**Product:** a tethered underwater inspection vehicle with a camera, for work down to 300 m

**Who needs it and why**
- Survey and harbour crews inspect hulls, piers and pipelines from small boats.
- They need one vehicle that two people can handle and that can push against a current.

**Performance**
- Depth: 300 m in the sea.
- Thrust: at least 400 N ahead, 250 N sideways and 120 N vertically.
- Speed: 3 knots ahead.
- Camera view: from straight down to straight up, with its own light.
- Payload: 14 kg of steel tools carried underneath, in the sea.
- Without tools it must float up by itself if power fails, in fresh or salt water.

**Size and handling**
- No more than 60 kg in air, ready to dive.
- Within 1.2 x 0.7 x 0.7 m, including sonar, to pass cabin doors.
- Lifted at one point by an 8 mm shackle; proof load 360 kg (3,530 N).

**Must work with**
- Our surface unit: isolated 500 V DC, 2.8 kW.
- Our 11 mm tether, up to 450 m: two power cores, an earth, and three signal pairs with a common.
- A scanning sonar 96 mm across and a tracking beacon 50 mm across, both with a clear view above the body.

**Reliability and service**
- Salt water, knocks against steel and concrete, rough decks.
- One flooded unit must not stop the others.
- A failed thruster is changed on deck with hand tools.

**Business**
- 40 vehicles a year.
- A premium product: reliability comes before cost, but spares must stay affordable.
- We are a small subsea workshop that machines and assembles. At this volume we can't repay hardened moulds, and two fitters build each vehicle.

The designer's answer:

**What the brief means in loads**

- Pressure at 300 m: 1,025 x 9.81 x 300 = 3.02 MPa.
- Payload: 14 kg of steel weighs 14 x (1 - 1,025/7,850) = 12.2 kg in the sea.
- Lift: 3,530 N through one eye.
- Side knock: I take 700 N, about the vehicle's weight, at the foot of one frame.

**Pushing and floating**

1. **Four level thrusters at 30 degrees, one vertical.** A 180 mm propeller on a 300 W motor should give 140 N.
   - Two fore-and-aft units and one crosswise give only 280 N ahead and 140 N sideways.
   - Four at 45 degrees give 396 N ahead, just short.
   - At 30 degrees they give 4 x 140 x cos 30 = 485 N ahead and 280 N sideways.
   - A second vertical unit would take the rated current from 45 to 53 A, more than 2.8 kW can feed through 450 m of tether.

2. **Foam above, heavy parts below.** Buoyancy fills the hull and cover. The level thrusters, converter and ballast hang beneath, so the vehicle rights itself without pitch or roll control. Closed-cell PVC foam of 250 kg/m³ gives about 25.6 kg of lift from 33 litres. A 400 kg/m³ foam would need 41 litres and weigh twice as much. Ten blocks fit round the equipment.

3. **Lead that changes places with tools.** Lift for 12.2 kg of tools must be held down when no tool is fitted. Twelve 0.89 kg bars and one 0.24 kg plate drop over studs on the skid and come off from above. This costs the mass target.

**A frame that weighs nothing in the sea**

4. **20 mm polypropylene side frames.** A square metre weighs 18.1 kg and displaces 20.5 kg of sea water, so it floats. Aluminium of 5 mm would sink with 8.4 kg and need protection. The frames screw through the hull's sides into beams on a 12 mm deck. Four struts brace their feet. A 700 N knock shared by two struts, 58 degrees from level, puts about 655 N in each. Without them it would bend the frames at their upper screws, 336 mm higher.

5. **Lifting eye behind the vertical thruster.** The thruster occupies the balance point, so the eye stands 152 mm aft and the vehicle hangs about 30 degrees nose down. The proof load then pulls 1,765 N sideways. Over 49 mm, on two 12 x 15 mm legs with rounded edges, that gives about 126 MPa with the tension. A 45 mm polypropylene block takes the load to both side beams.

**Keeping the sea out**

6. **No rotating seal on the thrusters.** On a 12 mm shaft at 1,500 rpm a lip seal would rub at 0.94 m/s under 3 MPa and overheat. Two magnet rings therefore drive through a fixed titanium cup with a 1.25 mm wall, stressed to about 49 MPa. The coupling slips at 6 N m, above the motor's 2.5 N m peak. The motor rates 1.9 N m and the propeller needs about 1.85. The shaft runs dry in two 6000 bearings; the propeller runs on flushed plastic bushes over an alumina sleeve.

7. **Propeller and duct for both directions.** A 120 mm pitch advances 3 m/s at 1,500 rpm, nearly twice the 3 knot speed. An 80 mm pitch would advance only 2 m/s and leave less thrust at that speed. The duct has a 1 mm tip gap. Thrust acts 118 mm below the yoke's foot: 16.5 N m, or about 150 N on the worst of four screws.

8. **One housing diameter.** Thrusters, tilt drive, lamp tails and navigation pod share a 62 mm outside diameter, a cap and an O-ring. The camera body is larger, and its 2 mm wall at the sealing bore is the most stressed tube: about 62 MPa in 6061-T6. The edge of the port for its lamp's lead, in 3 mm of wall, sees about 100 MPa. The 15 mm acrylic windows see about 12 MPa over their 54 mm opening. The 11 mm junction lid spans 76 mm at about 104 MPa.

**Looking up and down**

9. **A driven shaft on one side, an idler on the other.** The camera and platform, about 1.8 kg at up to 85 mm from the axis, need 1.5 N m in air; 0.3 kg more at the lens adds 0.55, and the lamp under the platform 0.1. The gearmotor rates 3 N m. At 25 degrees a second the shaft rubs at under 3 mm/s, so two lip seals serve here. Two 6801 bearings carry the shaft. Friction hubs should slip at about 6.5 N m in a collision, before the gearbox's 9 N m limit. The angle sensor sits on the idler, so a slip doesn't falsify it. Stops stand at 93 degrees each way. The lamp, 15 W and potted solid, tilts with the camera, as the two fixed lamps point ahead and would leave it dark straight up and down. It takes its current from the camera's lead, behind a 0.8 A fuse of its own inside the camera, so that a flooded lamp leaves the picture on. It hangs on the camera by its lead, goes through the platform's slot first, and is screwed on from below.

**Power and leads**

10. **One converter, one junction box.** At 2.8 kW the tether carries 5.6 A at 500 V; at 48 V it would carry 58 A. The converter hangs low at the stern. Each of twelve nodes and two tool ports has its own fuse, signal pair and plug, so a flooded node is cut off alone. The 500 V socket has a thread of its own. Most leads lie on the side beams, beside the foam. The camera's lead has a free loop.

**How it is made, at 40 a year**

- Frames, deck, beams and rails: routed polypropylene plate, with flat outlines and drilled holes.
- Hull and cover: vacuum-formed on simple tools, with draft and rounded edges.
- Foam: routed from slabs, with vertical sides.
- Propellers and sonar guard: sintered nylon. Two hands of propeller don't repay moulds.
- Ducts and sonar stand: turned polypropylene tube. Yokes and lift block: milled polypropylene.
- Clamps, hubs, strut ends and camera platform: milled acetal.
- Housings: turned or milled aluminium, hard anodised, each with a zinc anode.
- Shafts: turned 316. Lifting eye: laser-cut 316 plate.
- Bumpers: pressed EPDM.
- Bought: motors, magnet rings, gearmotor, bearings, seals, connectors, converter module, camera module, tilting lamp, sonar and beacon.

**Assembly and service**

1. Build the thrusters, lamps, camera, tilt drive, navigation pod, converter and junction box; vacuum-test each housing.
2. Build the deck with beams, lift block, eye, beacon and sonar; lower it into the hull and fit the bumpers.
3. Fit the converter, lamps and level thrusters from below and the vertical thruster from above, each located before it is screwed.
4. Add frames, struts and skid.
5. Fit the tilt unit, navigation pod and junction box; plug in the leads.
6. Lay in the foam, with the sonar's plug going on after the hull's block, fit the cover with four screws, then trim in a tank.

A level thruster unscrews from below. Its plug lies under the cover and the crown foam, so both come off first. A front one's lead also runs under the foam of its nose lobe.

**Check against the brief**

- Depth 300 m: to be tested; the stresses worked out above are within the materials' strength.
- Thrust 485, 280 and 140 N: to be tested, especially sideways, where some propellers run in reverse. A steady pull ahead would miss 400 N: with the nose up 48 degrees, as below, about 325 N stay level.
- 3 knots: to be tested. About 60 N a thruster remains, 208 N ahead, which suffices only if drag coefficient times area stays below 0.17 m², tether included. Some 13 m of tether across the flow would use that up, so both drags must be worked out before release.
- Camera view: angle met, 93 degrees each way; seal friction at depth to be tested. Light to be tested: straight up and down it comes from the 15 W tilting lamp alone, which can't be dimmed.
- Clear view for sonar and beacon: to be tested. The guard ends 4 mm below the sonar's head, as posts up to its top would shade some 30 per cent of its circle. The bare head must be tested against knocks, and for what the half-raised camera, the shackle and the tether still shade. The beacon stands only 34 mm above the cover. If too much is shaded, both must rise; 104 mm of height is free.
- Payload: to be tested. By estimate it is just neutral in the sea, with the tools centred near the lead they replace. Fresh water leaves it about 1.8 kg short.
- Floats up without tools: to be tested; by estimate with 5 N in fresh water and 22 N in the sea. That leaves out the tether: we need its weight in water from you, and may have to shed lead.
- Mass 60 kg: missed. About 68.4 kg with lead, 57.5 kg without. Less foam and lead would cost righting moment that full thrust needs. May the lead go on at the water's edge, so that two people carry 57.5 kg?
- Size: met, against 1,200 x 700 x 700 mm. About 1,000 mm with the camera swinging, 608 mm over the name plates' screws, 596 mm high.
- Proof lift: to be tested. I estimate 196 MPa at a screw hole in the eye, too close to 316's yield of about 205: it must become duplex steel. The 23 MPa in the block must be checked against polypropylene on a hot deck.
- Supply 2.8 kW: to be tested. A limit of 55 A would be 2,640 W, so tether and converter together might lose only 6 per cent; with 2.5 mm² cores, which you must confirm, 450 m of tether alone loses 7. The limit is therefore 48 A, or 2,304 W. About 2,606 W reach the converter, which may then lose 11 per cent. When both tools draw their 8 A, the thrusters get about 37.5 A of their rated 42.5.
- Tether: contacts met, two for power, one for earth and seven for signals; signals over 450 m to be tested.
- One flooded unit: to be tested for the twelve nodes, which are fused apart; missed for the converter and junction box, which feed them all. A second converter and box would cure it, at more cost and nearly 6 kg, which breaks the 60 kg even without lead, but only if a flooded converter can be cut off from the tether they share: do you want them, or is hauling the vehicle in by its tether enough?
- Thruster change: met with hand tools: four M6 screws, with the cover and the foam over its plug and lead off.
- Knocks, rough decks and salt water: to be tested. A knock at a frame's end, which loads one strut more, and the anodes' life must be worked out first.
- Cost: not costed; the vehicle, its spares and two fitters' hours must be before release.

Still open: the level thrusters push about 78 mm below the centre of mass. Full thrust ahead gives 38 N m against at most 51 N m of righting moment, so a steady push holds the nose up 48 degrees; the front ones must be tilted to push about 13 degrees downward and the rear ones as much upward, which cancels that moment. The slip hubs may vary from 4 to 9 N m, which reaches the gearbox's limit: their springs must be eased by about a fifth, and the one set screw that drives the tilt shaft must be tested at 9. The propellers are unguarded, so thrust stays disabled on deck. Finger-proof grilles would probably cost more than the 20 N that the vertical thruster can spare. Instead, before hands go near a duct, the surface unit's stop cuts the 500 V, and the tether's plug is pulled from that unit and closed in a padlocked cover, which must come with each vehicle and isn't in the model yet. A risk assessment must show whether that will do without grilles.

The model that follows has one converter and one junction box. Your answers and the open points hold up its release.

design.py (build123d, millimetres) builds the pieces and their assembly, and ends with product, the parts list, where each made piece names the folder of its shop programs. Its other words: bodies: what moves as one, the first standing still; joins: how the copies of a body hold; joints: a tree, each at 0 in the pose drawn; stops: copies that meet at the end of a range; cables: drawn only; order: each copy with the way it comes from, and how far; show: about six seconds of the product at work; carries: the load of its use; yearly: how many are made in a year; spec: the ratings, loads, sizes and flows of such a product; drives: what moves each axis; tools: tool points with their payload; balances: it walks, flies, swims or balances. Part 1 of 4:

FILE: design.py
"""Tethered inspection ROV, 300 m class: four vectored thrusters, one vertical, and a tilting camera."""

import functools
from collections import defaultdict
from math import asin, cos, degrees, hypot, radians, sin, sqrt, tan
from typing import NamedTuple

from build123d import *


# x points forward, y to port; the origin lies on the floor under the vertical thruster.
X, Y, Z = Vector(1, 0, 0), Vector(0, 1, 0), Vector(0, 0, 1)
SIDES = (1, -1)  # port, starboard

# Side frames
HALF_WIDTH, FRAME_T, FRAME_EDGE = 300, 20, 5
INSIDE = HALF_WIDTH - FRAME_T
FRAME_OUTLINE = [(-420, 0, 50), (285, 0, 70), (487, 74, 50), (487, 470, 85), (230, 474, 3000), (-120, 462, 3000), (-468, 430, 32)]  # x, z, corner radius
FRAME_WINDOW = [(-388, 46, 45), (278, 46, 60), (452, 106, 42), (452, 335, 36), (-420, 335, 26)]
FRAME_SLOTS = [
    [(-424, 388, 9), (-172, 388, 9), (-220, 424, 40), (-424, 408, 9)],
    [(-128, 388, 32), (240, 388, 9), (176, 445, 45), (-176, 431, 12)],
    [(288, 388, 32), (455, 388, 9), (455, 410, 20), (408, 441, 90), (226, 445, 12)],
]
FRAME_SCREW_X, FRAME_SCREW_Z = (-430, -326, -222, -118, 115, 240, 365, 455), 358
SKID_HOLES = [(-88 + 25 * k, 22) for k in range(8)] + [(345, 45), (388, 61)]  # for tool skids
BRACKET_X, BRACKET_Z = 470, (162, 264, 292)  # countersunk holes in the front posts, for further lamps
NAME_PLATE, NAME_PLATE_X, NAME_PLATE_PITCH = (158, 34, 2), 4, 118
FRAME_POCKET, FRAME_POCKET_Z, FRAME_LAND = (38, 15), 361.5, 12  # height and depth of the pockets toward the hull, which end this far from each screw

# Hull
HULL_BOTTOM, HULL_RIM, HULL_WALL, HULL_EDGE, HULL_DRAFT = 300, 390, 3, 10, 2
STERN, LOBE_Y, NOSE_TIP, NOSE_R = -458, 170, 507, 248
SLOT_HALF, SLOT_END = 65, 192

# Cover: pairs of points on its rim and on the edge of its flat crown, from the stern round the port side into the nose slot
COVER_RIM, COVER_WALL = HULL_RIM + 1, 2.2
CROWN_Z, CROWN_SLOPE = 482, 2.8  # height over the well; it rises toward the nose
COVER_PLAN = [
    ((-453, 0), (-408, 0)), ((-453, 90), (-408, 80)), ((-453, 170), (-408, 150)), ((-453, 222), (-408, 190)), ((-451, 252), (-406, 210)),
    ((-441, 270), (-400, 221)), ((-420, 277), (-386, 226)), ((-385, 277), (-360, 226)), ((-320, 277), (-305, 225)), ((-200, 277), (-195, 222)),
    ((-70, 277), (-70, 218)), ((10, 277), (5, 215)), ((50, 276), (42, 213)), ((80, 271), (70, 207)), ((110, 267), (102, 203)),
    ((160, 267), (155, 202)), ((250, 267), (240, 201)), ((340, 266), (315, 200)), ((400, 262), (355, 198)), ((449, 245), (381, 191)),
    ((480, 212), (394, 178)), ((490, 168), (398, 163)), ((481, 122), (394, 147)), ((453, 86), (380, 135)), ((410, 71), (355, 128)),
    ((350, 69), (315, 126)), ((295, 69), (265, 125)), ((250, 68), (212, 120)), ((217, 57), (166, 97)), ((196, 33), (133, 54)), ((188, 0), (122, 0)),
]
WELL_R, WELL_DEPTH, WELL_LIP, WELL_OPENING = 92, 52, 18, 174
POSTS = {"Front post": (366, 171), "Rear post": (-385, 210)}
DIMPLE_R, DIMPLE_DEPTH = 17, 8
VENT_D = 24
FLANK_VENTS = [(-375, 260), (-300, 260), (-225, 260), (-150, 260), (152, 243), (227, 243), (302, 243)]
LOBE_VENTS, STERN_VENTS = [(436, 208), (430, 126)], [(-440, -112), (-440, 0), (-440, 112)]
SONAR_AT, BEACON_AT, EYE_X = (83, 168), (-124, -180), -152
SONAR_OPENING, BEACON_OPENING = 132, 62
EYE_OPENING = [(-206, 0, 6), (-128, -54, 6), (-128, 54, 6)]

# Deck and side beams inside the hull
DECK_Z, DECK_T, DECK_INSET, DECK_NOSE = HULL_BOTTOM + HULL_WALL, 12, 13, 468
DECK_TOP = DECK_Z + DECK_T
PLATE_T, SPACER = 20, 10
BEAM_Y, BEAM_FROM, BEAM_TO, BEAM_HIGH, BEAM_SCREW_X = INSIDE - SPACER - PLATE_T / 2, -442, 466, 55, (-420, -326, -222, -180, -95, 5, 115, 240, 365)
BEAM_SLOTS, BEAM_SLOT_HIGH = [(-374, 66), (-274, 72), (-45, 64), (60, 78), (178, 92), (302, 92), (410, 58)], 34  # x, length
WELL_HOLE, REAR_WAY, FRONT_WAY = 214, (-197, 220, 48), (401, 217, 40)  # the last two pass cables: x, y, diameter
GROMMET_LIP = 3
DECK_WINDOWS = [(-360, 0, 92, 370), (-248, 104, 96, 66), (-13, 185, 74, 104), (200, 172, 100, 120), (421, 128, 54, 60)]  # x, y, length, width, on both sides
HULL_DRAINS = [(-376, 0, 116, 392), (-240, 100, 132, 68), (-96, 190, 126, 130), (52, 190, 146, 130), (202, 190, 130, 130)]  # in its floor, which carries nothing there
DECK_INSERT, DOWEL, DOWEL_PROUD, PILOT_PLAY = 10, (6, 24), 11, 0.3  # an insert's outer thread; a dowel's diameter and length; the play a side of a foot in its window

# Skid: cross beams, rails, trim lead and struts
CROSS_X, CROSS_WIDE, CROSS_Z, CROSS_SCREWS = (245, -338), 60, 6, 11
CROSS_HOLE_Y, CROSS_EDGE_Y = (50, 100, 150, 232), (90, 240)  # for tools
CROSS_SLOT = (116, 116, 16)  # its middle, length and width
RAIL_Y, RAIL_WIDE, RAIL_Z, RAIL_SLOT = 195, 40, CROSS_Z + PLATE_T, (-238, 130, 14)  # the slot's middle, length and width
LEAD, FINE_LEAD, LEAD_PITCH, LEAD_STUD = (120, 56, 12), (104, 54, 4), 80, 65  # bars of 0.9 kg and a plate of 0.25 kg drop over pairs of fixed studs
LEAD_X = (61, -61)  # two pairs on each rail, between the struts, and one in the middle of each cross beam
RAIL_BARS, CROSS_BARS = (3, 2), (2, 0)  # front and rear, as trimmed without a tool; each pair takes three bars and the plate
STRUT_X, STRUT_D, STRUT_SPAN, STRUT_THREAD, JAM_NUT = (137, -137), 14, 298, 23, 5
FOOT, FOOT_CORNER, FOOT_SCREWS, FOOT_Z, TONGUE, TONGUE_EDGE, PIN_HIGH = (52, 38, 16), 7, (18.5, 9), 22, (10, 24, 40), 2, 29
FORK, FORK_LONG, FORK_SLOT, FORK_GAP = 24, 52, 18, TONGUE[0] + 0.3
STRUT_RISE = DECK_Z - PIN_HIGH - FOOT_Z
STRUT_TOP_Y = INSIDE - PIN_HIGH - sqrt(STRUT_SPAN ** 2 - STRUT_RISE ** 2)

# Bumpers
BUMPER_R, BUMPER_Z, BUMPER_PROUD, BUMPER_ARC, BUMPER_SEAT = 17, 356, 22, (-14, 19), 9
STRIP_SEAM, CAP_SEAM, BUMPER_STRIP, BUMPER_CAP = 0.6, 0.8, 28, 2.5  # the seams' radii; degrees to each side of the middle strip, and from a screw to its end cap's seam
STERN_PROUD, STERN_HALF = 12, 190

# Thrusters: duct centre and heading. The four level ones stand 30 degrees off the long axis
VECTOR, THRUSTER_Z, FRONT_AT, REAR_AT, VERTICAL_Z = 30, 185, (270, 182), (-335, 167), 335
DUCT_R, DUCT_BORE_R, DUCT_HALF, DUCT_SCREWS = 105, 91, 45, (14, 98)
YOKE_BACK, YOKE_RING, YOKE_ARM, YOKE_PAD, YOKE_EDGE, SLIT = 35, 39, 14, 44, 1.5, 5
YOKE_FOOT, YOKE_SOLE, YOKE_SCREW_X, YOKE_SCREW_Z = DECK_Z - THRUSTER_Z, (96, 79, 12), 38, (62, 104)  # the sole's width, length and thickness
PROP_R, PROP_PITCH, BLADES, BLADE_Z, HUB_R = 90, 120, 3, -16, 30  # in its nozzle it gives 140 N for 1.85 N m at 1500 rpm, and 60 N at 3 knots
POD_SHIFT, POD_SEAT_D = -8, 60  # the pod's own z lies this far from the duct's
CUP_FLANGE, CUP_END, AXLE_D, AXLE_END, CUP_SCREW_R = (4, 9), -28, 10, -70, 26
SLEEVE_D, BUSH, THRUST_WASHER = 14, (18, 15), (24, 2)  # the bush's diameter and length; its flange is as large as the washer
REAR_BEARING_Z, STATOR_Z, FRONT_BEARING_Z, PLATE_TOP, THRUSTER_END = 22, (32, 88), 90, 100, 144
MAGNETS_Z, CONE_Z = (-21, 3), -39

# Pods: one tube size, cap and board size serve thrusters, tilt drive, lamps and navigation pod
POD_D, POD_BORE, CAP_SPIGOT, CAP_DOME, CAP_WALL, GLAND_BACK = 62, 52, 17.5, 14, 2.5, 27
GLAND_THREAD, GLAND_HIGH, GLAND_POTTED = 10, 18, 12  # the lead's jacket is potted this deep in its penetrator
BOARD_D, BOARD_T, BOARD_SCREW_R, STANDOFF = 50, 1.6, 21, 5
CLAMP_SCREWS, CLAMP_HALF, CLAMP_LUG, CLAMP_GAP = 39, 48, 21, 1
CLAMP_OUTER, CLAMP_INNER = (-CLAMP_SCREWS, CLAMP_SCREWS), (-22, 0)  # fixings along a block's foot, clear of the thrusters' inserts

# Camera tilt
TILT_X, TILT_Z, TILT_POSE, TILT_RANGE, TILT_STOP = 326, 365, 24, 90, 93
TILT_Y, TILT_SHAFT_D, TILT_END, TILT_CLAMP_Y, NOTCH = -76, 12, 151, (-98, -145), 16
HEAD_FLANGE, MOTOR_FACE, GEARMOTOR, MOTOR_SCREW_R, SHAFT_SEAL = 8, 37, (36, 70), 15.5, (22, 5)
SLIP_HUB_Y, IDLER_HUB_Y, HUB_TOP, HUB_SCREW_X = (-28, -7), 28, 11, (-13, -26)
IDLER_TOP, PIN_HEAD, STOP_PIN, STOP_POST, STOP_R, MAGNET = 16, (20, 16), (6, 32), (10, 18), 20, (8, 3)  # diameters and lengths
PLATFORM, PLATFORM_T, CRADLE_X, CRADLE_T, CRADLE_SCREWS = (-52, 160, 76), 8, (-42, 105), 16, 30
PLATFORM_SLOT, TILT_LAMP, TILT_LAMP_X = (52, 60, 24), (54, 22, 24), 116  # the slot's middle, length and width; the lamp's length, width and height, and its back
CAMERA_HIGH, CAMERA_D, CAMERA_BORE, CAMERA_FACE, CAMERA_LONG = 65, 80, 72, 175, 228
BEZEL_D, BEZEL_LONG, BEZEL_LIP, BEZEL_THREAD, PORT_D, PORT_T = 88, 36, 12, 76, 66, 15
BEZEL_NOTCH = (5, 2)  # the width and depth of four notches for a spanner
PORT_SEAT = -BEZEL_LIP - PORT_T  # camera and lamps have z = 0 at the bezel's face

# Lamps, navigation pod, sonar, beacon
LAMP_AT, LAMP_LONG, LAMP_FLOOR, LAMP_CLAMP_Z = (493, 216, 235), 111, (-40, -48), -58
NAV_AT, NAV_LONG, NAV_FLOOR = (62, -185), 70, 12
SONAR_D, SONAR_Z, SONAR_SCREW_R, SONAR_SOCKET_Z, SONAR_SOCKET_WAY = 96, (370, 530, 596), 39, 425, 135
GUARD_Z, GUARD_R = (455, 526), (63, 54)  # foot and top, which stays below the sonar's head
BEACON_D, BEACON_TOP, STAND_D, STAND_BORE = 50, 510, 92, 66

# Lifting eye, and the block that carries it from side beam to side beam
EYE_T, EYE_HALF, EYE_LEG, EYE_EDGE, EYE_TOP, EYE_SLOT_Z = 15, 22, 12, 4, 547, 476  # the plate's thickness, and the bottom of its slot
EYE_CHEST, EYE_WAIST, EYE_FOOT = (27, 436, 456), 12, (34, 392, 406)  # half widths in the block, each with its bottom and top
EYE_SCREWS_AT, EYE_PLAY = [(14, 446), (-14, 446), (0, 404)], 0.2  # y and z
LIFT_X, LIFT_SHOULDER, LIFT_RIDGE = (-160, -115), (150, 380), (50, 469)  # back and front; y and z of the corners
LIFT_TUNNEL = (30, 345)  # the half width and the roof of the arch under the eye
LIFT_FEET, LIFT_ENDS = ((-151, -124), (44, 132, 204)), ((-151, 326), (-124, 326), (-151, 360), (-133, 349))  # x and y of the screws from the deck, x and z of those from each beam
LIFT_WINDOW = [(60, 335, 10), (118, 335, 10), (118, 374, 10), (60, 424, 10)]  # y, z, corner radius
SHACKLE_LEAN, SHACKLE_LONG, HANG = 28, 46, 30  # on its eye the vehicle hangs nose down by the last

# Junction box and converter
BOX_X, BOX, BOX_WALL, BOX_FLOOR, BOX_LUG, LID_T = -304, (258, 100, 58), 12, 11, (18, 22, 9), 11
BOX_PORT_Z, BOX_PORT_PITCH = (27, 46), 30  # two staggered rows leave 17 mm between the plugs' sleeves
LID_RIM, LID_PLAY, LID_EDGE = 7, 0.15, 1  # the lid's thick middle is a spigot that props the box's walls against the sea: its play a side, and its rounded lead-in
BOX_BOARD, BOX_BOARD_SCREWS = (226, 68), (108, 29)
CONVERTER_X, POT_D, POT_BORE, POT_HIGH, POT_FLOOR, POT_LID, POT_FLANGE, POT_SCREW_R = -240, 114, 108, 128, 14, 44, (134, 7), 61.5
POT_PILOT, LID_ROOM = (40, 8), (45, 8)  # the pilot's diameter and height; the lid's inner radius and its roof
PLUG_LONG, BLANK_LONG, NODE_THREAD, POWER_THREAD, TETHER_THREAD = 56, 30, 12, 18, 20

# Buoyancy foam. Outlines are x, y, corner radius. Every block lifts off its studs; only each lobe's two are bonded
FOAM_TOP, FOAM_HALF, FOAM_EDGE, FOAM_WELL = 405, 248, 12, 108
FOAM_BACK, FOAM_FRONT, FOAM_JOINT = LIFT_X[1] + 2, TILT_X - CLAMP_HALF - 4, 148
FOAM_NOTCH = (91, 120)  # off both front corners of the hull's block: they set the trim, and pass the tilt drive's lead
STERN_FOAM_TOP, CROWN_FOAM_TOP, SIDE_FOAM_TOP, LOBE_TOP = 395, 456, 468, 478
FOAM_SKIRT, SKIRT_HIGH = 14, 40  # low down, where the cover is wider, the upper blocks are too
STERN_FOAM = [(-441, 137, 8), (-256, 161, 12), (-230, FOAM_HALF, 8), (-441, FOAM_HALF, 12)]
CROWN_FOAM = {grow: [(-423 - grow, -245 - grow, 24 + grow), (-203, -245 - grow, 14), (-203, 14, 11), (-163, 14, 14), (-163, 245 + grow, 14), (-423 - grow, 245 + grow, 24 + grow)] for grow in (0, FOAM_SKIRT)}  # the tether passes to starboard
SIDE_FOAM = [(FOAM_BACK, -140, 0), (FOAM_BACK, -240, 0), (FOAM_JOINT, -240, 14), (FOAM_JOINT, 99, 14), (78, 99, 0), (55, 60, 0), (-45, -65, 0)]
SIDE_SKIRT = [(FOAM_BACK, -250, 10), (FOAM_JOINT, -250, 10), (FOAM_JOINT, -220, 0), (FOAM_BACK, -220, 0)]
SONAR_FOAM = [(FOAM_BACK, 72, 0), (-60, 72, 0), (14, 80, 0), (14, 216, 14), (-10, 240, 14), (-161, 240, 14), (-161, 126, 14), (FOAM_BACK, 126, 11)]
NOSE_FOAM = [(378, 82, 6), (478, 82, 76), (476, 236, 42), (430, 236, 3), (430, 191, 11), (378, 191, 6)]  # under the cover
NOSE_BUFFER = [(378, 82, 6), (NOSE_TIP, 82, 0), (NOSE_TIP, 266, 0), (BEAM_TO + 0.5, 266, 3), (BEAM_TO + 0.5, 240, 11), (430, 240, 3), (430, 191, 11), (378, 191, 6)]  # in the hull, which cuts off its front
NOSE_INSET, NOSE_LEDGE, NOSE_LIP, NOSE_SCALLOP = 6.3, HULL_RIM - 2, (DECK_NOSE + 0.3, 7), (11, 8)  # the lip's back and depth; the radius and depth of the room for a bumper's nut
LOBE_MIDDLE, LOBE_HALF, LOBE_TIP = 165, 68, 453
FOAM_STUDS, FOAM_SEAT_D = {"Front post": (-62, 205), "Rear post": (-275, 210)}, 54  # beside each post's stud, a like one with a nut

# Threads and screws: pitch, clearance hole, countersunk head
PITCH = {3: 0.5, 4: 0.7, 5: 0.8, 6: 1, 8: 1.25, 10: 1.5}
CLEAR = {3: 3.4, 4: 4.5, 5: 5.5, 6: 6.6, 8: 9, 10: 11}
HEAD = 2.24
POINT = tan(radians(31))  # height of a 118 degree drill's point over its radius


class Bore(NamedTuple):
    """A hole from the point at, along way. Tapped holes have a pitch; a blind one ends in the drill's point."""
    at: Vector
    way: Vector
    d: float
    depth: float
    pitch: float = 0
    blind: bool = False
    sink: float = 0
    seat: tuple = ()  # counterbore or spot face: diameter, depth

    @property
    def drill(self):
        return round(self.d - self.pitch, 1) if self.pitch else self.d

    @property
    def drilled(self):
        return self.depth + 2 * self.pitch * self.blind

    @property
    def mouth(self):
        """Where a screw's head bears."""
        return Plane(self.at + self.way * (self.seat[1] if self.seat else 0), z_dir=-self.way).location


def plain(at, way, d, depth, **more):
    return Bore(Vector(at), Vector(way).normalized(), d, depth, **more)


def clear(at, way, size, depth, sunk=False, **more):
    return plain(at, way, CLEAR[size], depth, sink=HEAD * size * sunk, **more)


def tapped(at, way, size, depth, blind=True, pitch=None, **more):
    return plain(at, way, size, depth, pitch=pitch or PITCH[size], blind=blind, **more)


def section(points):
    """The half section of a turned shape, from (radius, z) points."""
    return Plane.XZ * Face(Wire.make_polygon([(r, z, 0) for r, z in points]))


def cutters(holes):
    """The room that each hole takes."""
    for h in holes:
        r, top = h.d / 2, h.seat[1] if h.seat else 0
        points = [(0, -0.5)] + ([(h.seat[0] / 2, -0.5), (h.seat[0] / 2, top)] if h.seat else [(max(h.sink / 2, r), -0.5)])
        points += [(h.sink / 2, top), (r, top + h.sink / 2 - r)] if h.sink else [(r, top)] * bool(h.seat)
        if h.blind:
            points += [(r, h.depth)] + [(h.drill / 2, h.depth), (h.drill / 2, h.drilled)] * bool(h.pitch) + [(0, h.drilled + POINT * h.drill / 2)]
        else:
            points += [(r, h.depth + 0.5), (0, h.depth + 0.5)]
        yield Plane(h.at, z_dir=h.way).location * Solid.revolve(section(points), 360, Axis.Z)


def rounded(corners):
    """A flat outline through (x, y, radius) corners."""
    edges, ends = [], []
    for before, (x, y, r), after in zip(corners[-1:] + corners, corners, corners[1:] + corners[:1]):
        p = Vector(x, y)
        a, b = (Vector(*before[:2]) - p).normalized(), (Vector(*after[:2]) - p).normalized()
        half = radians(a.get_angle(b)) / 2
        ends.append((p + a * r / tan(half), p + b * r / tan(half)))
        if r:
            edges.append(Edge.make_three_point_arc(ends[-1][0], p + (a + b).normalized() * (r / sin(half) - r), ends[-1][1]))
    edges += [Edge.make_line(a[1], b[0]) for a, b in zip(ends, ends[1:] + ends[:1]) if (a[1] - b[0]).length > 1e-6]
    face = Face(Wire.combine(edges)[0])
    return face if face.normal_at().Z > 0 else -face


def both_sides(half):
    """The corners of the port half, and their mirror image."""
    return half + [(x, -y, r) for x, y, r in reversed(half) if y]


def polar(r, angle, z=0):
    return Vector(r * cos(radians(angle)), r * sin(radians(angle)), z)


# ---------------------------------------------------------------- cover

CROWN = Plane((0, 0, CROWN_Z), x_dir=(cos(radians(CROWN_SLOPE)), 0, sin(radians(CROWN_SLOPE))), z_dir=(-sin(radians(CROWN_SLOPE)), 0, cos(radians(CROWN_SLOPE))))


def crown_z(x):
    return CROWN_Z + x * tan(radians(CROWN_SLOPE))


def cover_level(turn, wall):
    """One contour of the cover, wall inside its skin: turn is 0 at the rim and 90 at the crown."""
    plan = [(Vector(a), Vector(b)) for a, b in COVER_PLAN]
    plan += [(Vector(a.X, -a.Y), Vector(b.X, -b.Y)) for a, b in plan[-2:0:-1]]
    rise = sin(radians(turn))
    inset = 0.06 * rise + 0.94 * (1 - cos(radians(turn)))
    points, steps = [], [0]
    for (before, _), (rim, top), (after, _) in zip(plan[-1:] + plan, plan, plan[1:] + plan[:1]):
        along = ((after - rim).normalized() / (after - rim).length + (rim - before).normalized() / (rim - before).length).normalized()
        steps.append(steps[-1] + (after - rim).length)
        rim = rim + along.cross(Z) * wall
        p = rim + (top - rim) * inset
        points.append(Vector(p.X, p.Y, COVER_RIM + rise * (crown_z(p.X) - wall - COVER_RIM)))
    return Wire([Edge.make_spline(points, periodic=True, parameters=steps)])


def dish(r, depth, lip, lean, wall):
    """A round hollow with a leaning side and a rolled lip, grown by wall."""
    centre = Vector(r + (depth - lip) * tan(radians(lean)) + lip / cos(radians(lean)), 0.15 - lip)
    low, mid, high = (centre + polar(lip - wall, a) for a in (180 - lean, 120, 91))
    with BuildSketch() as profile:
        with BuildLine():
            Polyline(high, (high.X, 30), (0, 30), (0, -depth - wall), (low.X - (low.Y + depth + wall) * tan(radians(lean)), -depth - wall), low)
            ThreePointArc(low, mid, high)
        make_face()
    return Solid.revolve(Plane.XZ * profile.face(), 360, Axis.Z)


def dimple_z(x):
    return crown_z(x) - DIMPLE_DEPTH


@functools.cache
def cover_body(wall):
    """All that lies under the cover's skin, or wall beneath it."""
    with BuildPart() as body:
        add(Solid.make_loft([cover_level(turn, wall) for turn in range(0, 91, 10)]))
        add(CROWN.location * dish(WELL_R, WELL_DEPTH, WELL_LIP, 6, wall), mode=Mode.SUBTRACT)
        for x, y in POSTS.values():
            with Locations(*[(x, s * y, crown_z(x) + 1.6) for s in SIDES]):
                add(dish(DIMPLE_R, DIMPLE_DEPTH + 1.6, 20, 45, wall), mode=Mode.SUBTRACT)
    return body.part


@functools.cache
def cover_vents():
    """Holes that let air out and water in, square to the skin."""
    skin = max(cover_body(0).faces(), key=lambda f: f.area if f.geom_type == GeomType.BSPLINE else 0)
    holes = []
    for x, y in [(x, s * y) for x, y in FLANK_VENTS + LOBE_VENTS for s in SIDES] + STERN_VENTS:
        point, normal = skin.find_intersection_points(Axis((x, y, 600), -Z))[0]
        holes.append(plain(point + normal, -normal, VENT_D, 12))
    return holes


def cover_openings():
    with BuildSketch() as plan:
        Circle(WELL_OPENING / 2)
        add(rounded(EYE_OPENING))
        for at, d in ((SONAR_AT, SONAR_OPENING), (BEACON_AT, BEACON_OPENING)):
            with Locations(at):
                Circle(d / 2)
    return plan.sketch


COVER_HOLES = [clear((x, s * y, dimple_z(x)), -Z, 6, COVER_WALL) for x, y in POSTS.values() for s in SIDES]


def make_cover():
    with BuildPart() as cover:
        add(cover_body(0))
        add(cover_body(COVER_WALL), mode=Mode.SUBTRACT)
        extrude(Pos(Z=COVER_RIM) * cover_openings(), 150, mode=Mode.SUBTRACT)
        add(list(cutters(cover_vents() + COVER_HOLES)), mode=Mode.SUBTRACT)
    return cover.part


# ---------------------------------------------------------------- hull

def nose_x(y, r=NOSE_R):
    return NOSE_TIP - NOSE_R + sqrt(r * r - (abs(y) - LOBE_Y) ** 2)


def hull_plan(inset):
    """The hull's outline at its rim, drawn in by inset."""
    side, slot, r = INSIDE - inset, SLOT_HALF + inset, NOSE_R - inset
    with BuildSketch() as plan:
        with BuildLine():
            Polyline((nose_x(side, r), side), (STERN + inset, side), (STERN + inset, -side), (nose_x(side, r), -side))
            for s in SIDES:
                ThreePointArc((nose_x(side, r), s * side), (NOSE_TIP - inset, s * LOBE_Y), (nose_x(slot, r), s * slot))
                Line((nose_x(slot, r), s * slot), (SLOT_END + SLOT_HALF, s * slot))
            ThreePointArc((SLOT_END + SLOT_HALF, slot), (SLOT_END - inset, 0), (SLOT_END + SLOT_HALF, -slot))
        make_face()
        for y, x0, x1, corner in ((side, -500, -400, 22), (side, 400, 550, 16), (slot, 400, 550, 40)):
            fillet([v for v in plan.vertices() if abs(abs(v.Y) - y) < 0.01 and x0 < v.X < x1], corner - inset)
    return plan.face()


@functools.cache
def hull_body(wall, above=0):
    """All that lies inside the hull's skin, or wall within it."""
    with BuildPart() as body:
        extrude(Pos(Z=HULL_RIM + above) * hull_plan(wall - above * tan(radians(HULL_DRAFT))), HULL_RIM + above - HULL_BOTTOM - wall, dir=-Z)
        draft([f for f in body.faces() if abs(f.normal_at().Z) < 0.5], Plane((0, 0, HULL_RIM + above), z_dir=-Z), HULL_DRAFT)
        fillet(body.faces().sort_by(Axis.Z)[0].edges(), HULL_EDGE - wall)
    return body.part


def point(place, at=(0, 0, 0)):
    return (place * Pos(Vector(at))).position


def heading(place, way):
    return point(place, way) - place.position


def moved(holes, place):
    """The same holes, seen from the piece that carries their owner at place."""
    return [h._replace(at=point(place, h.at), way=heading(place, h.way)) for h in holes]


def thruster_place(at, angle):
    return Plane((*at, THRUSTER_Z), x_dir=polar(1, angle + 90), z_dir=polar(1, angle)).location


LEVEL_THRUSTERS = {
    "front port": thruster_place(FRONT_AT, -VECTOR),
    "front starboard": thruster_place((FRONT_AT[0], -FRONT_AT[1]), VECTOR),
    "rear port": thruster_place(REAR_AT, VECTOR),
    "rear starboard": thruster_place((REAR_AT[0], -REAR_AT[1]), -VECTOR),
}
THRUSTERS = {**LEVEL_THRUSTERS, "vertical": Plane((0, 0, VERTICAL_Z), x_dir=Y, z_dir=Z).location}
SOLE_MID = YOKE_BACK + YOKE_SOLE[1] / 2
YOKE_BOLTS = [clear((s * YOKE_SCREW_X, YOKE_FOOT - YOKE_SOLE[2], z), Y, 6, YOKE_SOLE[2]) for s in SIDES for z in YOKE_SCREW_Z]
FOOT_TAPS = [tapped((i * FOOT_SCREWS[0], j * FOOT_SCREWS[1], 0), Z, 6, FOOT[2], blind=False) for i in SIDES for j in SIDES]
HULL_FEET = {(x, s): Plane((x, s * STRUT_TOP_Y, DECK_Z), x_dir=X, z_dir=-Z).location for x in STRUT_X for s in SIDES}
FRAME_FEET = {(x, s): Plane((x, s * INSIDE, FOOT_Z), x_dir=X, z_dir=-s * Y).location for x in STRUT_X for s in SIDES}
POT_TAPS = [tapped(polar(51, a), -Z, 6, 18) for a in (40, 140, 220, 330)]  # uneven, so that the converter goes on one way only
CONVERTER = Pos(CONVERTER_X, 0, HULL_BOTTOM)
LAMP_CLAMP_X = LAMP_AT[0] + LAMP_CLAMP_Z


def hung_by(taps, place):
    """Countersunk holes in the deck over the tapped holes of what hangs under it."""
    return [clear((h.at.X, h.at.Y, DECK_TOP), -Z, 6, DECK_T, sunk=True) for h in moved(taps, place)]


def insert_hole(x, y):
    return tapped((x, y, DECK_TOP), -Z, DECK_INSERT, DECK_T, blind=False)


def dowel_hole(x, y):
    return plain((x, y, DECK_TOP), -Z, DOWEL[0] + 0.1, DECK_T)


OVER_STRUTS = [h for place in HULL_FEET.values() for h in hung_by(FOOT_TAPS, place)]
OVER_CONVERTER = hung_by(POT_TAPS, CONVERTER)
OVER_THRUSTERS = [insert_hole(h.at.X, h.at.Y) for place in LEVEL_THRUSTERS.values() for h in moved(YOKE_BOLTS, place)]
LAMP_INSERTS = [insert_hole(LAMP_CLAMP_X, s * LAMP_AT[1] - y) for s in SIDES for y in CLAMP_INNER]
LAMP_DOWELS = [dowel_hole(LAMP_CLAMP_X, s * LAMP_AT[1] - y) for s in SIDES for y in CLAMP_OUTER]
CABLE_WAYS = [(x, s * y, d) for x, y, d in (REAR_WAY, FRONT_WAY) for s in SIDES]
ROUND_WAYS = [(0, 0, WELL_HOLE), (CONVERTER_X, 0, POT_PILOT[0] + PILOT_PLAY)]
SONAR_SCREWS = [Vector(SONAR_AT) + polar(SONAR_SCREW_R, 120 * k) for k in range(3)]

LEAN = radians(HULL_DRAFT)
BUMPER_BACK = (HULL_RIM - BUMPER_Z) * tan(LEAN)  # how far the draft has drawn the wall in at the bumpers' height
NOSE_WALL_R = NOSE_R - BUMPER_BACK


def bumper_hole(foot, out, proud):
    """A counterbored hole through a bumper, square to the hull's wall at foot."""
    out = out * cos(LEAN) - Z * sin(LEAN)
    return clear(foot + out * proud, -out, 5, proud, seat=(10, proud - BUMPER_SEAT))


NOSE_HOLES = {s: [bumper_hole(polar(NOSE_WALL_R, s * a), polar(1, s * a), BUMPER_PROUD) for a in BUMPER_ARC] for s in SIDES}
NOSE_BUMPERS = {s: Pos(NOSE_TIP - NOSE_R, s * LOBE_Y, BUMPER_Z) for s in SIDES}
STERN_HOLES = [bumper_hole(Vector(0, k * STERN_HALF, 0), -X, STERN_PROUD) for k in (-1, 0, 1)]
STERN_BUMPER = Pos(STERN + BUMPER_BACK, 0, BUMPER_Z)
BUMPER_HOLES = [h for s in SIDES for h in moved(NOSE_HOLES[s], NOSE_BUMPERS[s])] + moved(STERN_HOLES, STERN_BUMPER)

HULL_HOLES = [clear((h.at.X, h.at.Y, DECK_Z), -Z, 6, HULL_WALL) for h in OVER_CONVERTER + LAMP_INSERTS + LAMP_DOWELS]
HULL_HOLES += [plain((x, s * INSIDE, FRAME_SCREW_Z), -s * Y, 14.5, SPACER) for x in FRAME_SCREW_X for s in SIDES]
HULL_HOLES += [clear(h.at + h.way * h.depth, h.way, 5, HULL_WALL + 1) for h in BUMPER_HOLES]


def windows(rows):
    with BuildSketch() as plan:
        for x, y, long, wide in rows:
            with Locations(*{(x, s * y) for s in SIDES}):
                RectangleRounded(long, wide, 16)
    return plan.sketch


def hull_openings():
    """The feet of thrusters and struts pass through windows that locate them, and bear on the deck."""
    with BuildSketch() as plan:
        add(windows(HULL_DRAINS))
        for x, y, d in CABLE_WAYS + ROUND_WAYS:
            with Locations((x, y)):
                Circle(d / 2)
        for place in LEVEL_THRUSTERS.values():
            middle = point(place, Z * SOLE_MID)
            with Locations((middle.X, middle.Y)):
                RectangleRounded(YOKE_SOLE[1] + 2 * PILOT_PLAY, YOKE_SOLE[0] + 2 * PILOT_PLAY, FOOT_CORNER, rotation=X.get_signed_angle(heading(place, Z), Z))
        with Locations(*[(x, s * STRUT_TOP_Y) for x, s in HULL_FEET]):
            RectangleRounded(FOOT[0] + 2 * PILOT_PLAY, FOOT[1] + 2 * PILOT_PLAY, FOOT_CORNER)
    return plan.sketch


def make_hull():
    with BuildPart() as hull:
        add(hull_body(0))
        add(hull_body(HULL_WALL), mode=Mode.SUBTRACT)
        extrude(Pos(Z=HULL_BOTTOM) * hull_openings(), 1.5 * HULL_WALL, both=True, mode=Mode.SUBTRACT)
        with Locations((TILT_X, 0, TILT_Z - NOTCH / 2)):  # the tilt shaft drops into these notches
            Box(NOTCH, 2 * SLOT_HALF + 30, 50, align=(Align.CENTER, Align.CENTER, Align.MIN), mode=Mode.SUBTRACT)
        add(list(cutters(HULL_HOLES)), mode=Mode.SUBTRACT)
    return hull.part


# ---------------------------------------------------------------- chassis

UP = (Align.CENTER, Align.CENTER, Align.MIN)
NAME_SCREW_X = [NAME_PLATE_X + s * NAME_PLATE_PITCH / 2 for s in SIDES]


def frame_screws(s):
    """The holes of the long countersunk screws: into the side beam, and into the cross beams."""
    spots = [(x, FRAME_SCREW_Z) for x in FRAME_SCREW_X] + [(x + i * CROSS_SCREWS, CROSS_Z + PLATE_T / 2) for x in CROSS_X for i in SIDES]
    return [clear((x, s * HALF_WIDTH, z), -s * Y, 6, FRAME_T, sunk=True) for x, z in spots]


def foot_screws(s):
    return [clear((h.at.X, s * HALF_WIDTH, h.at.Z), -s * Y, 6, FRAME_T, sunk=True) for x in STRUT_X for h in moved(FOOT_TAPS, FRAME_FEET[x, s])]


def frame_holes(s):
    holes = frame_screws(s) + foot_screws(s) + [clear((x, s * HALF_WIDTH, z), -s * Y, 6, FRAME_T) for x, z in SKID_HOLES]
    holes += [clear((BRACKET_X, s * HALF_WIDTH, z), -s * Y, 6, FRAME_T, sunk=True) for z in BRACKET_Z]
    return holes + [tapped((x, s * HALF_WIDTH, FRAME_SCREW_Z), -s * Y, 4, 12) for x in NAME_SCREW_X]


def frame_pockets(s):
    """The floors of the pockets in the band that lies on the hull."""
    screws = sorted([*FRAME_SCREW_X, *NAME_SCREW_X])
    with BuildSketch(Plane.XZ.offset(-s * (INSIDE + FRAME_POCKET[1]))) as plan:
        for a, b in zip(screws, screws[1:]):
            with Locations(((a + b) / 2, FRAME_POCKET_Z)):
                RectangleRounded(b - a - 2 * FRAME_LAND, FRAME_POCKET[0], 9)
    return plan.sketch


def side_frame(s):
    with BuildPart() as frame:
        with BuildSketch(Plane.XZ.offset(-s * (INSIDE + FRAME_T / 2))):
            add(rounded(FRAME_OUTLINE))
            for opening in [FRAME_WINDOW] + FRAME_SLOTS:
                add(rounded(opening), mode=Mode.SUBTRACT)
        extrude(amount=FRAME_T / 2, both=True)
        fillet([e for f in frame.faces().filter_by(Axis.Y) for e in f.edges()], FRAME_EDGE)
        extrude(frame_pockets(s), FRAME_POCKET[1], dir=-s * Y, mode=Mode.SUBTRACT)
        add(list(cutters(frame_holes(s))), mode=Mode.SUBTRACT)
    return frame.part


def make_port_frame():
    return side_frame(1)


def make_starboard_frame():
    return side_frame(-1)


NAME_HOLES = [clear((s * NAME_PLATE_PITCH / 2, 0, NAME_PLATE[2]), -Z, 4, NAME_PLATE[2]) for s in SIDES]


def make_name_plate():
    with BuildPart() as plate:
        with BuildSketch():
            RectangleRounded(*NAME_PLATE[:2], 4)
        extrude(amount=NAME_PLATE[2])
        add(list(cutters(NAME_HOLES)), mode=Mode.SUBTRACT)
    return plate.part


RAIL_SCREW_X, RAIL_SCREW_Y = ([i * wide / 4 for i in SIDES] for wide in (CROSS_WIDE, RAIL_WIDE))
LEAD_SPOTS = [s * LEAD_PITCH / 2 for s in SIDES]
CROSS_INSERTS = [tapped((0, y, PLATE_T), -Z, DECK_INSERT, PLATE_T, blind=False) for y in LEAD_SPOTS]
CROSS_HOLES = CROSS_INSERTS + [tapped((i * CROSS_SCREWS, s * INSIDE, PLATE_T / 2), -s * Y, 6, 32) for i in SIDES for s in SIDES]
CROSS_HOLES += [tapped((x, s * RAIL_Y + y, PLATE_T), -Z, 6, PLATE_T, blind=False) for x in RAIL_SCREW_X for y in RAIL_SCREW_Y for s in SIDES]
CROSS_HOLES += [clear((x, s * y, PLATE_T), -Z, 6, PLATE_T) for x in RAIL_SCREW_X for y in CROSS_HOLE_Y for s in SIDES]
CROSS_HOLES += [tapped((CROSS_WIDE / 2, s * y, PLATE_T / 2), -X, 6, 10) for y in CROSS_EDGE_Y for s in SIDES]


def make_cross_beam():
    with BuildPart() as beam:
        with BuildSketch():
            Rectangle(CROSS_WIDE, 2 * INSIDE)
            with Locations(*[(0, s * CROSS_SLOT[0]) for s in SIDES]):
                SlotOverall(*CROSS_SLOT[1:], rotation=90, mode=Mode.SUBTRACT)
        extrude(amount=PLATE_T)
        add(list(cutters(CROSS_HOLES)), mode=Mode.SUBTRACT)
    return beam.part


RAIL_SCREWS = [clear((x + dx, y, PLATE_T), -Z, 6, PLATE_T, sunk=True) for x in CROSS_X for dx in RAIL_SCREW_X for y in RAIL_SCREW_Y]
RAIL_INSERTS = [tapped((x + dx, 0, PLATE_T), -Z, DECK_INSERT, PLATE_T, blind=False) for x in LEAD_X for dx in LEAD_SPOTS]
RAIL_HOLES = RAIL_SCREWS + RAIL_INSERTS


def make_rail():
    with BuildPart() as rail:
        with BuildSketch():
            with Locations((sum(CROSS_X) / 2, 0)):
                RectangleRounded(CROSS_X[0] - CROSS_X[1] + CROSS_WIDE, RAIL_WIDE, 6)
            with Locations((RAIL_SLOT[0], 0)):
                SlotOverall(*RAIL_SLOT[1:], mode=Mode.SUBTRACT)
        extrude(amount=PLATE_T)
        add(list(cutters(RAIL_HOLES)), mode=Mode.SUBTRACT)
    return rail.part


FOOT_HOLES = FOOT_TAPS + [plain((TONGUE[0] / 2, 0, PIN_HIGH), -X, 6.2, TONGUE[0])]


def tongue_plan():
    with BuildSketch() as plan:
        RectangleRounded(*TONGUE[:2], TONGUE_EDGE + 1)
    return plan.face()


def make_strut_foot():
    with BuildPart() as foot:
        with BuildSketch():
            RectangleRounded(*FOOT[:2], FOOT_CORNER)
        extrude(amount=FOOT[2])
        extrude(tongue_plan(), TONGUE[2])
        fillet(foot.faces().sort_by(Axis.Z)[-1].edges(), TONGUE_EDGE)  # leads the fork on
        add(list(cutters(FOOT_HOLES)), mode=Mode.SUBTRACT)
    return foot.part


FORK_HOLES = [plain((FORK / 2, 0, 0), -X, 6.2, FORK), tapped((0, 0, FORK_LONG), -Z, 10, STRUT_THREAD + 2.5)]


def make_strut_fork():
    with BuildPart() as fork:
        with BuildSketch(Plane.YZ):
            add(rounded([(-FORK / 2, -FORK / 2, FORK / 2), (FORK / 2, -FORK / 2, FORK / 2), (FORK / 2, FORK_LONG, 4), (-FORK / 2, FORK_LONG, 4)]))
        extrude(amount=FORK / 2, both=True)
        Box(FORK_GAP, 2 * FORK, 2 * FORK_SLOT, mode=Mode.SUBTRACT)
        add(list(cutters(FORK_HOLES)), mode=Mode.SUBTRACT)
    return fork.part


def thread(male, d, pitch, z0, z1):
    return {"male": male, "d": d, "pitch": pitch, "from": [0, 0, z0], "to": [0, 0, z1]}


STRUT_TIP = STRUT_SPAN / 2 - FORK_LONG + STRUT_THREAD
STRUT_HALF = STRUT_SPAN / 2 - FORK_LONG - JAM_NUT - 5
STRUT_THREADS = [thread(True, 10, 1.5, s * (STRUT_HALF + 3), s * STRUT_TIP) for s in SIDES]


def make_strut():
    end = [(STRUT_D / 2, STRUT_HALF - 0.5), (STRUT_D / 2 - 0.5, STRUT_HALF), (3.9, STRUT_HALF), (3.9, STRUT_HALF + 3), (5, STRUT_HALF + 3), (5, STRUT_TIP - 1), (4, STRUT_TIP), (0, STRUT_TIP)]
    with BuildPart() as strut:
        revolve(section([(r, -z) for r, z in reversed(end)] + end), Axis.Z)
    return strut.part


def into_lift_block(s):
    return [clear((x, s * PLATE_T / 2, z), -s * Y, 6, PLATE_T) for x, z in LIFT_ENDS]


BEAM_HOLES = [tapped((x, PLATE_T / 2, FRAME_SCREW_Z), -Y, 6, PLATE_T, blind=False) for x in FRAME_SCREW_X] + [tapped((x, 0, DECK_TOP), Z, 6, 25) for x in BEAM_SCREW_X] + into_lift_block(1)


def make_side_beam():
    middle = DECK_TOP + BEAM_HIGH / 2
    with BuildPart() as beam:
        with BuildSketch(Plane.XZ):
            with Locations(((BEAM_FROM + BEAM_TO) / 2, middle)):
                RectangleRounded(BEAM_TO - BEAM_FROM, BEAM_HIGH, 4)
            for x, long in BEAM_SLOTS:
                with Locations((x, middle)):
                    SlotOverall(long, BEAM_SLOT_HIGH, mode=Mode.SUBTRACT)
        extrude(amount=PLATE_T / 2, both=True)
        add(list(cutters(BEAM_HOLES)), mode=Mode.SUBTRACT)
    return beam.part


BOX_FEET = [clear((i * (BOX[0] - BOX_LUG[0]) / 2, j * (BOX[1] + BOX_LUG[1]) / 2, BOX_LUG[2]), -Z, 6, BOX_LUG[2]) for i in SIDES for j in SIDES]
JUNCTION = Pos(BOX_X, 0, DECK_TOP)
IDLER_Y, NAV_CLAMP_X = -TILT_Y + PLATE_T / 2, NAV_AT[0] - 20
STUD_SPOTS = {name: [(x, s * y) for x, y in (POSTS[name], FOAM_STUDS[name]) for s in SIDES] for name in POSTS}  # under the posts, then under the nuts
LIFT_SPOTS = [(x, s * y) for x in LIFT_FEET[0] for y in LIFT_FEET[1] for s in SIDES]
UNDER_LIFT = [clear((x, y, DECK_Z), Z, 6, DECK_T, sunk=True) for x, y in LIFT_SPOTS]
UNDER_BEAMS = [clear((x, s * BEAM_Y, DECK_Z), Z, 6, DECK_T, sunk=True) for x in BEAM_SCREW_X for s in SIDES]
UNDER_SONAR = [clear((p.X, p.Y, DECK_Z), Z, 6, DECK_T, sunk=True) for p in SONAR_SCREWS]
UNDER_BEACON = [clear((*BEACON_AT, DECK_Z), Z, 6, DECK_T, sunk=True)]

DECK_INSERTS = OVER_THRUSTERS + LAMP_INSERTS + [insert_hole(TILT_X + x, y) for y in TILT_CLAMP_Y for x in CLAMP_INNER] + [insert_hole(NAV_CLAMP_X, NAV_AT[1] - y) for y in CLAMP_INNER]
DECK_DOWELS = LAMP_DOWELS + [dowel_hole(TILT_X + x, y) for y in TILT_CLAMP_Y for x in CLAMP_OUTER] + [dowel_hole(NAV_CLAMP_X, NAV_AT[1] - y) for y in CLAMP_OUTER]
DECK_DOWELS += [dowel_hole(TILT_X + x, IDLER_Y) for x in CLAMP_INNER]
DECK_TAPS = [(TILT_X + x, IDLER_Y) for x in CLAMP_OUTER] + [(h.at.X, h.at.Y) for h in moved(BOX_FEET, JUNCTION)] + [spot for spots in STUD_SPOTS.values() for spot in spots]
DECK_HOLES = OVER_STRUTS + OVER_CONVERTER + DECK_INSERTS + DECK_DOWELS + UNDER_BEAMS + UNDER_SONAR + UNDER_BEACON + UNDER_LIFT
DECK_HOLES += [tapped((x, y, DECK_TOP), -Z, 6, DECK_T, blind=False) for x, y in DECK_TAPS]


def make_deck():
    with BuildPart() as deck:
        with BuildSketch(Plane.XY.offset(DECK_Z)):
            add(hull_plan(DECK_INSET))
            split(bisect_by=Plane.YZ.offset(DECK_NOSE), keep=Keep.BOTTOM)
            for x, y, d in ROUND_WAYS + [(x, y, d + 2 * GROMMET_LIP + 2) for x, y, d in CABLE_WAYS]:
                with Locations((x, y)):
                    Circle(d / 2, mode=Mode.SUBTRACT)
            add(windows(DECK_WINDOWS), mode=Mode.SUBTRACT)
            with Locations(SONAR_AT):
                Circle(STAND_BORE / 2 - 4, mode=Mode.SUBTRACT)
        extrude(amount=DECK_T)
        add(list(cutters(DECK_HOLES)), mode=Mode.SUBTRACT)
    return deck.part


def nose_bead(s):
    """A round bead along the lobe's nose, with domed ends, cut back to the hull's wall. The seams of its middle strip and end caps are moulded in."""
    r, (a, b) = NOSE_WALL_R + BUMPER_PROUD - BUMPER_R, sorted(s * v for v in BUMPER_ARC)
    with BuildPart() as bumper:
        with BuildSketch(Plane.XZ.rotated((0, 0, a))):
            with Locations((r, 0)):
                add(Rot(Z=180) * Face(Wire.make_circle(BUMPER_R)))
        revolve(axis=Axis.Z, revolution_arc=b - a)
        for angle, turn in ((a, 180), (b, 0)):
            add(Pos(polar(r, angle)) * Rot(Z=angle + turn) * Rot(Y=90) * Solid.make_sphere(BUMPER_R, angle3=180))
        with BuildSketch(Plane.XZ.rotated((0, 0, a + BUMPER_CAP))):
            with Locations(*[X * r + polar(BUMPER_R, k * BUMPER_STRIP) for k in SIDES]):
                Circle(STRIP_SEAM)
        revolve(axis=Axis.Z, revolution_arc=b - a - 2 * BUMPER_CAP, mode=Mode.SUBTRACT)
        for angle in (a + BUMPER_CAP, b - BUMPER_CAP):
            with Locations(Plane(polar(r, angle), x_dir=polar(-1, angle), z_dir=polar(1, angle + 90))):
                Torus(BUMPER_R, CAP_SEAM, mode=Mode.SUBTRACT)
        Cone(NOSE_WALL_R - 30 * tan(LEAN), NOSE_WALL_R + 30 * tan(LEAN), 60, rotation=(0, 0, 180), mode=Mode.SUBTRACT)
    return bumper.part


def drilled_seats(holes):
    """Each counterbored hole as two drilled ones; the screw's head beds into the drill's cone."""
    return [part for h in holes for part in (h._replace(seat=()), plain(h.at, h.way, h.seat[0], h.seat[1] - 0.4, blind=True))]


def nose_bumper(s):
    with BuildPart() as bumper:
        add(nose_bead(s))
        for room in cutters(drilled_seats(NOSE_HOLES[s])):
            add(room, mode=Mode.SUBTRACT)
    return bumper.part


def make_port_bumper():
    return nose_bumper(1)


def make_starboard_bumper():
    return nose_bumper(-1)


def make_stern_bumper():
    with BuildPart() as bumper:
        with BuildSketch():
            with Locations((BUMPER_R - STERN_PROUD, 0)):
                SlotCenterToCenter(2 * STERN_HALF, 2 * BUMPER_R, rotation=90)
            split(bisect_by=Plane.YZ.offset(BUMPER_R - STERN_PROUD))
        revolve(axis=Axis((BUMPER_R - STERN_PROUD, 0, 0), Y))
        split(bisect_by=Plane((0, 0, 0), z_dir=(-cos(LEAN), 0, -sin(LEAN))))
        add(list(cutters(STERN_HOLES)), mode=Mode.SUBTRACT)
    return bumper.part


# ---------------------------------------------------------------- lifting eye

LIFT_HALF, EYE_FACE, EYE_WASHER, EYE_SEAT = BEAM_Y - PLATE_T / 2, EYE_X + EYE_T / 2, (24, 8.4, 2), (25, 7)
LIFT_INSERTS = [tapped((-YOKE_FOOT, h.at.Y, h.at.Z), -X, DECK_INSERT, DECK_T + 1) for h in moved(YOKE_BOLTS, THRUSTERS["vertical"])]
EYE_SCREWS = [clear((-YOKE_FOOT, y, z), -X, 8, -YOKE_FOOT - EYE_FACE, seat=EYE_SEAT) for y, z in EYE_SCREWS_AT]  # their heads lie under the vertical thruster's foot
LIFT_HOLES = LIFT_INSERTS + EYE_SCREWS
LIFT_HOLES += [tapped((x, y, DECK_TOP), Z, 6, 30) for x, y in LIFT_SPOTS] + [tapped((x, s * LIFT_HALF, z), -s * Y, 6, 32) for x, z in LIFT_ENDS for s in SIDES]
LIFT_HOLES += [clear((*BEACON_AT, LIFT_SHOULDER[1]), -Z, 6, LIFT_SHOULDER[1] - DECK_TOP)]
LIFT_HOLES += [plain((LIFT_X[1], s * (LIFT_HALF + 2), FRAME_SCREW_Z), -X, 10, 8, blind=True) for s in SIDES]  # notches for the tips of two frame screws
EYE_TAPS = [tapped((EYE_T / 2, y, z), -X, 8, EYE_T, blind=False) for y, z in EYE_SCREWS_AT]


def eye_outline():
    (chest, low, high), (foot, sole, shoulder) = EYE_CHEST, EYE_FOOT
    half = [(foot, sole, 6.5), (foot, shoulder, 6.5), (EYE_WAIST, shoulder, 6.5), (chest, low, 12), (chest, high, 12), (EYE_HALF, LIFT_RIDGE[1], 12), (EYE_HALF, EYE_TOP, EYE_HALF)]
    return rounded(half + [(-y, z, r) for y, z, r in reversed(half)])


def lift_recesses():
    """On the block's front, the channel that the vertical thruster's foot slides down to its seat; on its back, the eye's bed."""
    half, seat, top = YOKE_SOLE[0] / 2 + PILOT_PLAY, VERTICAL_Z + YOKE_BACK, LIFT_RIDGE[1] + 20
    channel = rounded([(-half, seat, FOOT_CORNER), (half, seat, FOOT_CORNER), (half, top, 0), (-half, top, 0)])
    bed = Face(eye_outline().outer_wire().offset_2d(EYE_PLAY)).split(Plane.XZ.offset(-top))
    return Plane.YZ.offset(-YOKE_FOOT) * channel, Plane.YZ.offset(EYE_FACE) * bed


def make_lift_block():
    """A bulkhead that takes the lift to both side beams, and carries the vertical thruster and the beacon."""
    with BuildPart() as block:
        with BuildSketch(Plane.YZ.offset(LIFT_X[0])):
            half = [(*LIFT_TUNNEL, 24), (LIFT_TUNNEL[0], DECK_TOP, 1), (LIFT_HALF, DECK_TOP, 1), (LIFT_HALF, LIFT_SHOULDER[1], 4), (*LIFT_SHOULDER, 9), (*LIFT_RIDGE, 12)]
            add(rounded(half + [(-y, z, r) for y, z, r in reversed(half)]))
            for s in SIDES:
                add(rounded([(s * y, z, r) for y, z, r in LIFT_WINDOW]), mode=Mode.SUBTRACT)
        extrude(amount=LIFT_X[1] - LIFT_X[0])
        for recess, way in zip(lift_recesses(), (X, -X)):
            extrude(recess, 25, dir=way, mode=Mode.SUBTRACT)
        add(list(cutters(LIFT_HOLES)), mode=Mode.SUBTRACT)
    return block.part


def make_lift_eye():
    """A plate eye. Its foot takes the lift on two shoulders in the block, and three screws hold it in its bed against the slant of the pull."""
    with BuildPart() as eye:
        with BuildSketch(Plane.YZ):
            add(eye_outline())
            with Locations((0, (EYE_TOP - EYE_LEG + EYE_SLOT_Z) / 2)):
                SlotOverall(EYE_TOP - EYE_LEG - EYE_SLOT_Z, 2 * (EYE_HALF - EYE_LEG), rotation=90, mode=Mode.SUBTRACT)
        extrude(amount=EYE_T / 2, both=True)
        fillet([e for f in eye.faces().filter_by(Axis.X) for e in f.edges()], EYE_EDGE)
        add(list(cutters(EYE_TAPS)), mode=Mode.SUBTRACT)
    return eye.part


# ---------------------------------------------------------------- foam and the cover's posts

POST_FOOT = {"Front post": 455, "Rear post": 418}  # the floors of the seats in the upper blocks
FOAM_T, STERN_FOAM_T = FOAM_TOP - DECK_TOP, STERN_FOAM_TOP - DECK_TOP


def foam_holes(spots, top, bottom, d=10):
    return [plain((x, y, top), -Z, d, top - bottom) for x, y in spots]


LOBE_SEAT = (POSTS["Front post"][0], 0)
HULL_FOAM_HOLES = foam_holes(STUD_SPOTS["Front post"][2:], FOAM_TOP, DECK_TOP)
STERN_FOAM_HOLES = foam_holes(STUD_SPOTS["Rear post"][::2], STERN_FOAM_T, 0)
CROWN_FOAM_HOLES = foam_holes(STUD_SPOTS["Rear post"], POST_FOOT["Rear post"], STERN_FOAM_TOP)
SONAR_FOAM_HOLES, SIDE_FOAM_HOLES = (foam_holes([spot], POST_FOOT["Front post"], FOAM_TOP) for spot in STUD_SPOTS["Front post"][2:])
LOBE_FOAM_HOLES = foam_holes([LOBE_SEAT], POST_FOOT["Front post"], FOAM_TOP, 20)  # wide, so that one block serves both sides


def make_hull_foam():
    with BuildPart() as foam:
        with BuildSketch(Plane.XY.offset(DECK_TOP)):
            gap, slot = YOKE_SOLE[0] / 2 + 4, SLOT_HALF + 11
            add(rounded(both_sides([(SLOT_END - 12, slot, 72), (FOAM_FRONT, slot, 6), (FOAM_FRONT, FOAM_HALF, 6), (FOAM_BACK, FOAM_HALF, 6), (FOAM_BACK, gap, 4), (0, gap, 0)])))
            for at, d in (((0, 0), 2 * FOAM_WELL), (SONAR_AT, SONAR_D + 4), (BEACON_AT, BEACON_D + 4)):
                with Locations(at):
                    Circle(d / 2, mode=Mode.SUBTRACT)
            with Locations(Vector(SONAR_AT) + polar(SONAR_D / 2, SONAR_SOCKET_WAY)):  # passes the sonar's socket
                SlotOverall(44, 24, rotation=SONAR_SOCKET_WAY, mode=Mode.SUBTRACT)
            with Locations((NAV_AT[0] - 39, NAV_AT[1] - 20)):
                RectangleRounded(110, POD_D + 46, 12, mode=Mode.SUBTRACT)
            with Locations((NAV_CLAMP_X, NAV_AT[1])):
                RectangleRounded(PLATE_T + 12, 2 * CLAMP_HALF + 8, 11, mode=Mode.SUBTRACT)
            with Locations(*[(FOAM_FRONT, s * FOAM_HALF) for s in SIDES]):
                RectangleRounded(2 * FOAM_NOTCH[0], 2 * FOAM_NOTCH[1], 12, mode=Mode.SUBTRACT)
        extrude(amount=FOAM_T)
        add(list(cutters(HULL_FOAM_HOLES)), mode=Mode.SUBTRACT)
    return foam.part


def make_stern_foam():
    with BuildPart() as foam:
        extrude(rounded(STERN_FOAM), STERN_FOAM_T)
        add(list(cutters(STERN_FOAM_HOLES)), mode=Mode.SUBTRACT)
    return foam.part


def nose_foam(s):
    """It fills the lobe up to the wall behind the bumper, and its lip hooks over the deck's front edge. A blow of 3 kN goes through it
    into the deck at 3 MPa, half of what it bears."""
    r, deep = NOSE_SCALLOP
    with BuildPart() as foam:
        with BuildSketch(Plane.XY.offset(DECK_TOP - NOSE_LIP[1])):
            add(rounded([(x, s * y, corner) for x, y, corner in NOSE_BUFFER]))
            add(hull_plan(NOSE_INSET), mode=Mode.INTERSECT)
            with Locations(*[Vector(NOSE_TIP - NOSE_R, s * LOBE_Y) + polar(NOSE_R - NOSE_INSET - deep + r, s * a) for a in BUMPER_ARC]):
                Circle(r, mode=Mode.SUBTRACT)
        extrude(amount=NOSE_LEDGE - DECK_TOP + NOSE_LIP[1])
        with Locations((NOSE_LIP[0], 0, DECK_TOP)):
            Box(200, 2 * HALF_WIDTH, DECK_T, align=(Align.MAX, Align.CENTER, Align.MAX), mode=Mode.SUBTRACT)
        extrude(Pos(Z=NOSE_LEDGE) * rounded([(x, s * y, corner) for x, y, corner in NOSE_FOAM]), FOAM_TOP - NOSE_LEDGE)
    return foam.part


def make_nose_foam():
    return nose_foam(1)


def make_starboard_nose_foam():
    return nose_foam(-1)


def foam_seats(holes):
    with BuildSketch(Plane.XY.offset(holes[0].at.Z)) as plan:
        with Locations(*[(h.at.X, h.at.Y) for h in holes]):
            Circle(FOAM_SEAT_D / 2)
    return plan.sketch


def upper_foam(outline, bottom, top, holes, skirt=None):
    """A block that follows the cover with a rounded edge, and has a seat for the nut on each stud."""
    with BuildPart() as foam:
        with BuildSketch(Plane.XY.offset(bottom)):
            add(rounded(outline))
            for at, d in (((0, 0), 2 * FOAM_WELL), (BEACON_AT, BEACON_D + 4)) * (top == SIDE_FOAM_TOP):
                with Locations(at):
                    Circle(d / 2, mode=Mode.SUBTRACT)
        extrude(amount=top - bottom)
        fillet(foam.faces().sort_by(Axis.Z)[-1].edges(), FOAM_EDGE)
        if skirt:
            extrude(Pos(Z=bottom) * rounded(skirt), SKIRT_HIGH)
        extrude(foam_seats(holes), top, mode=Mode.SUBTRACT)
        add(list(cutters(holes)), mode=Mode.SUBTRACT)
    return foam.part


def lobe_plan(grow):
    return both_sides([(FOAM_JOINT + 2, LOBE_HALF + grow, 14), (LOBE_TIP + grow, LOBE_HALF + grow, 65 + grow)])


def make_lobe_foam():
    return upper_foam(lobe_plan(0), FOAM_TOP, LOBE_TOP, LOBE_FOAM_HOLES, lobe_plan(FOAM_SKIRT))


def make_crown_foam():
    return upper_foam(CROWN_FOAM[0], STERN_FOAM_TOP, CROWN_FOAM_TOP, CROWN_FOAM_HOLES, CROWN_FOAM[FOAM_SKIRT])
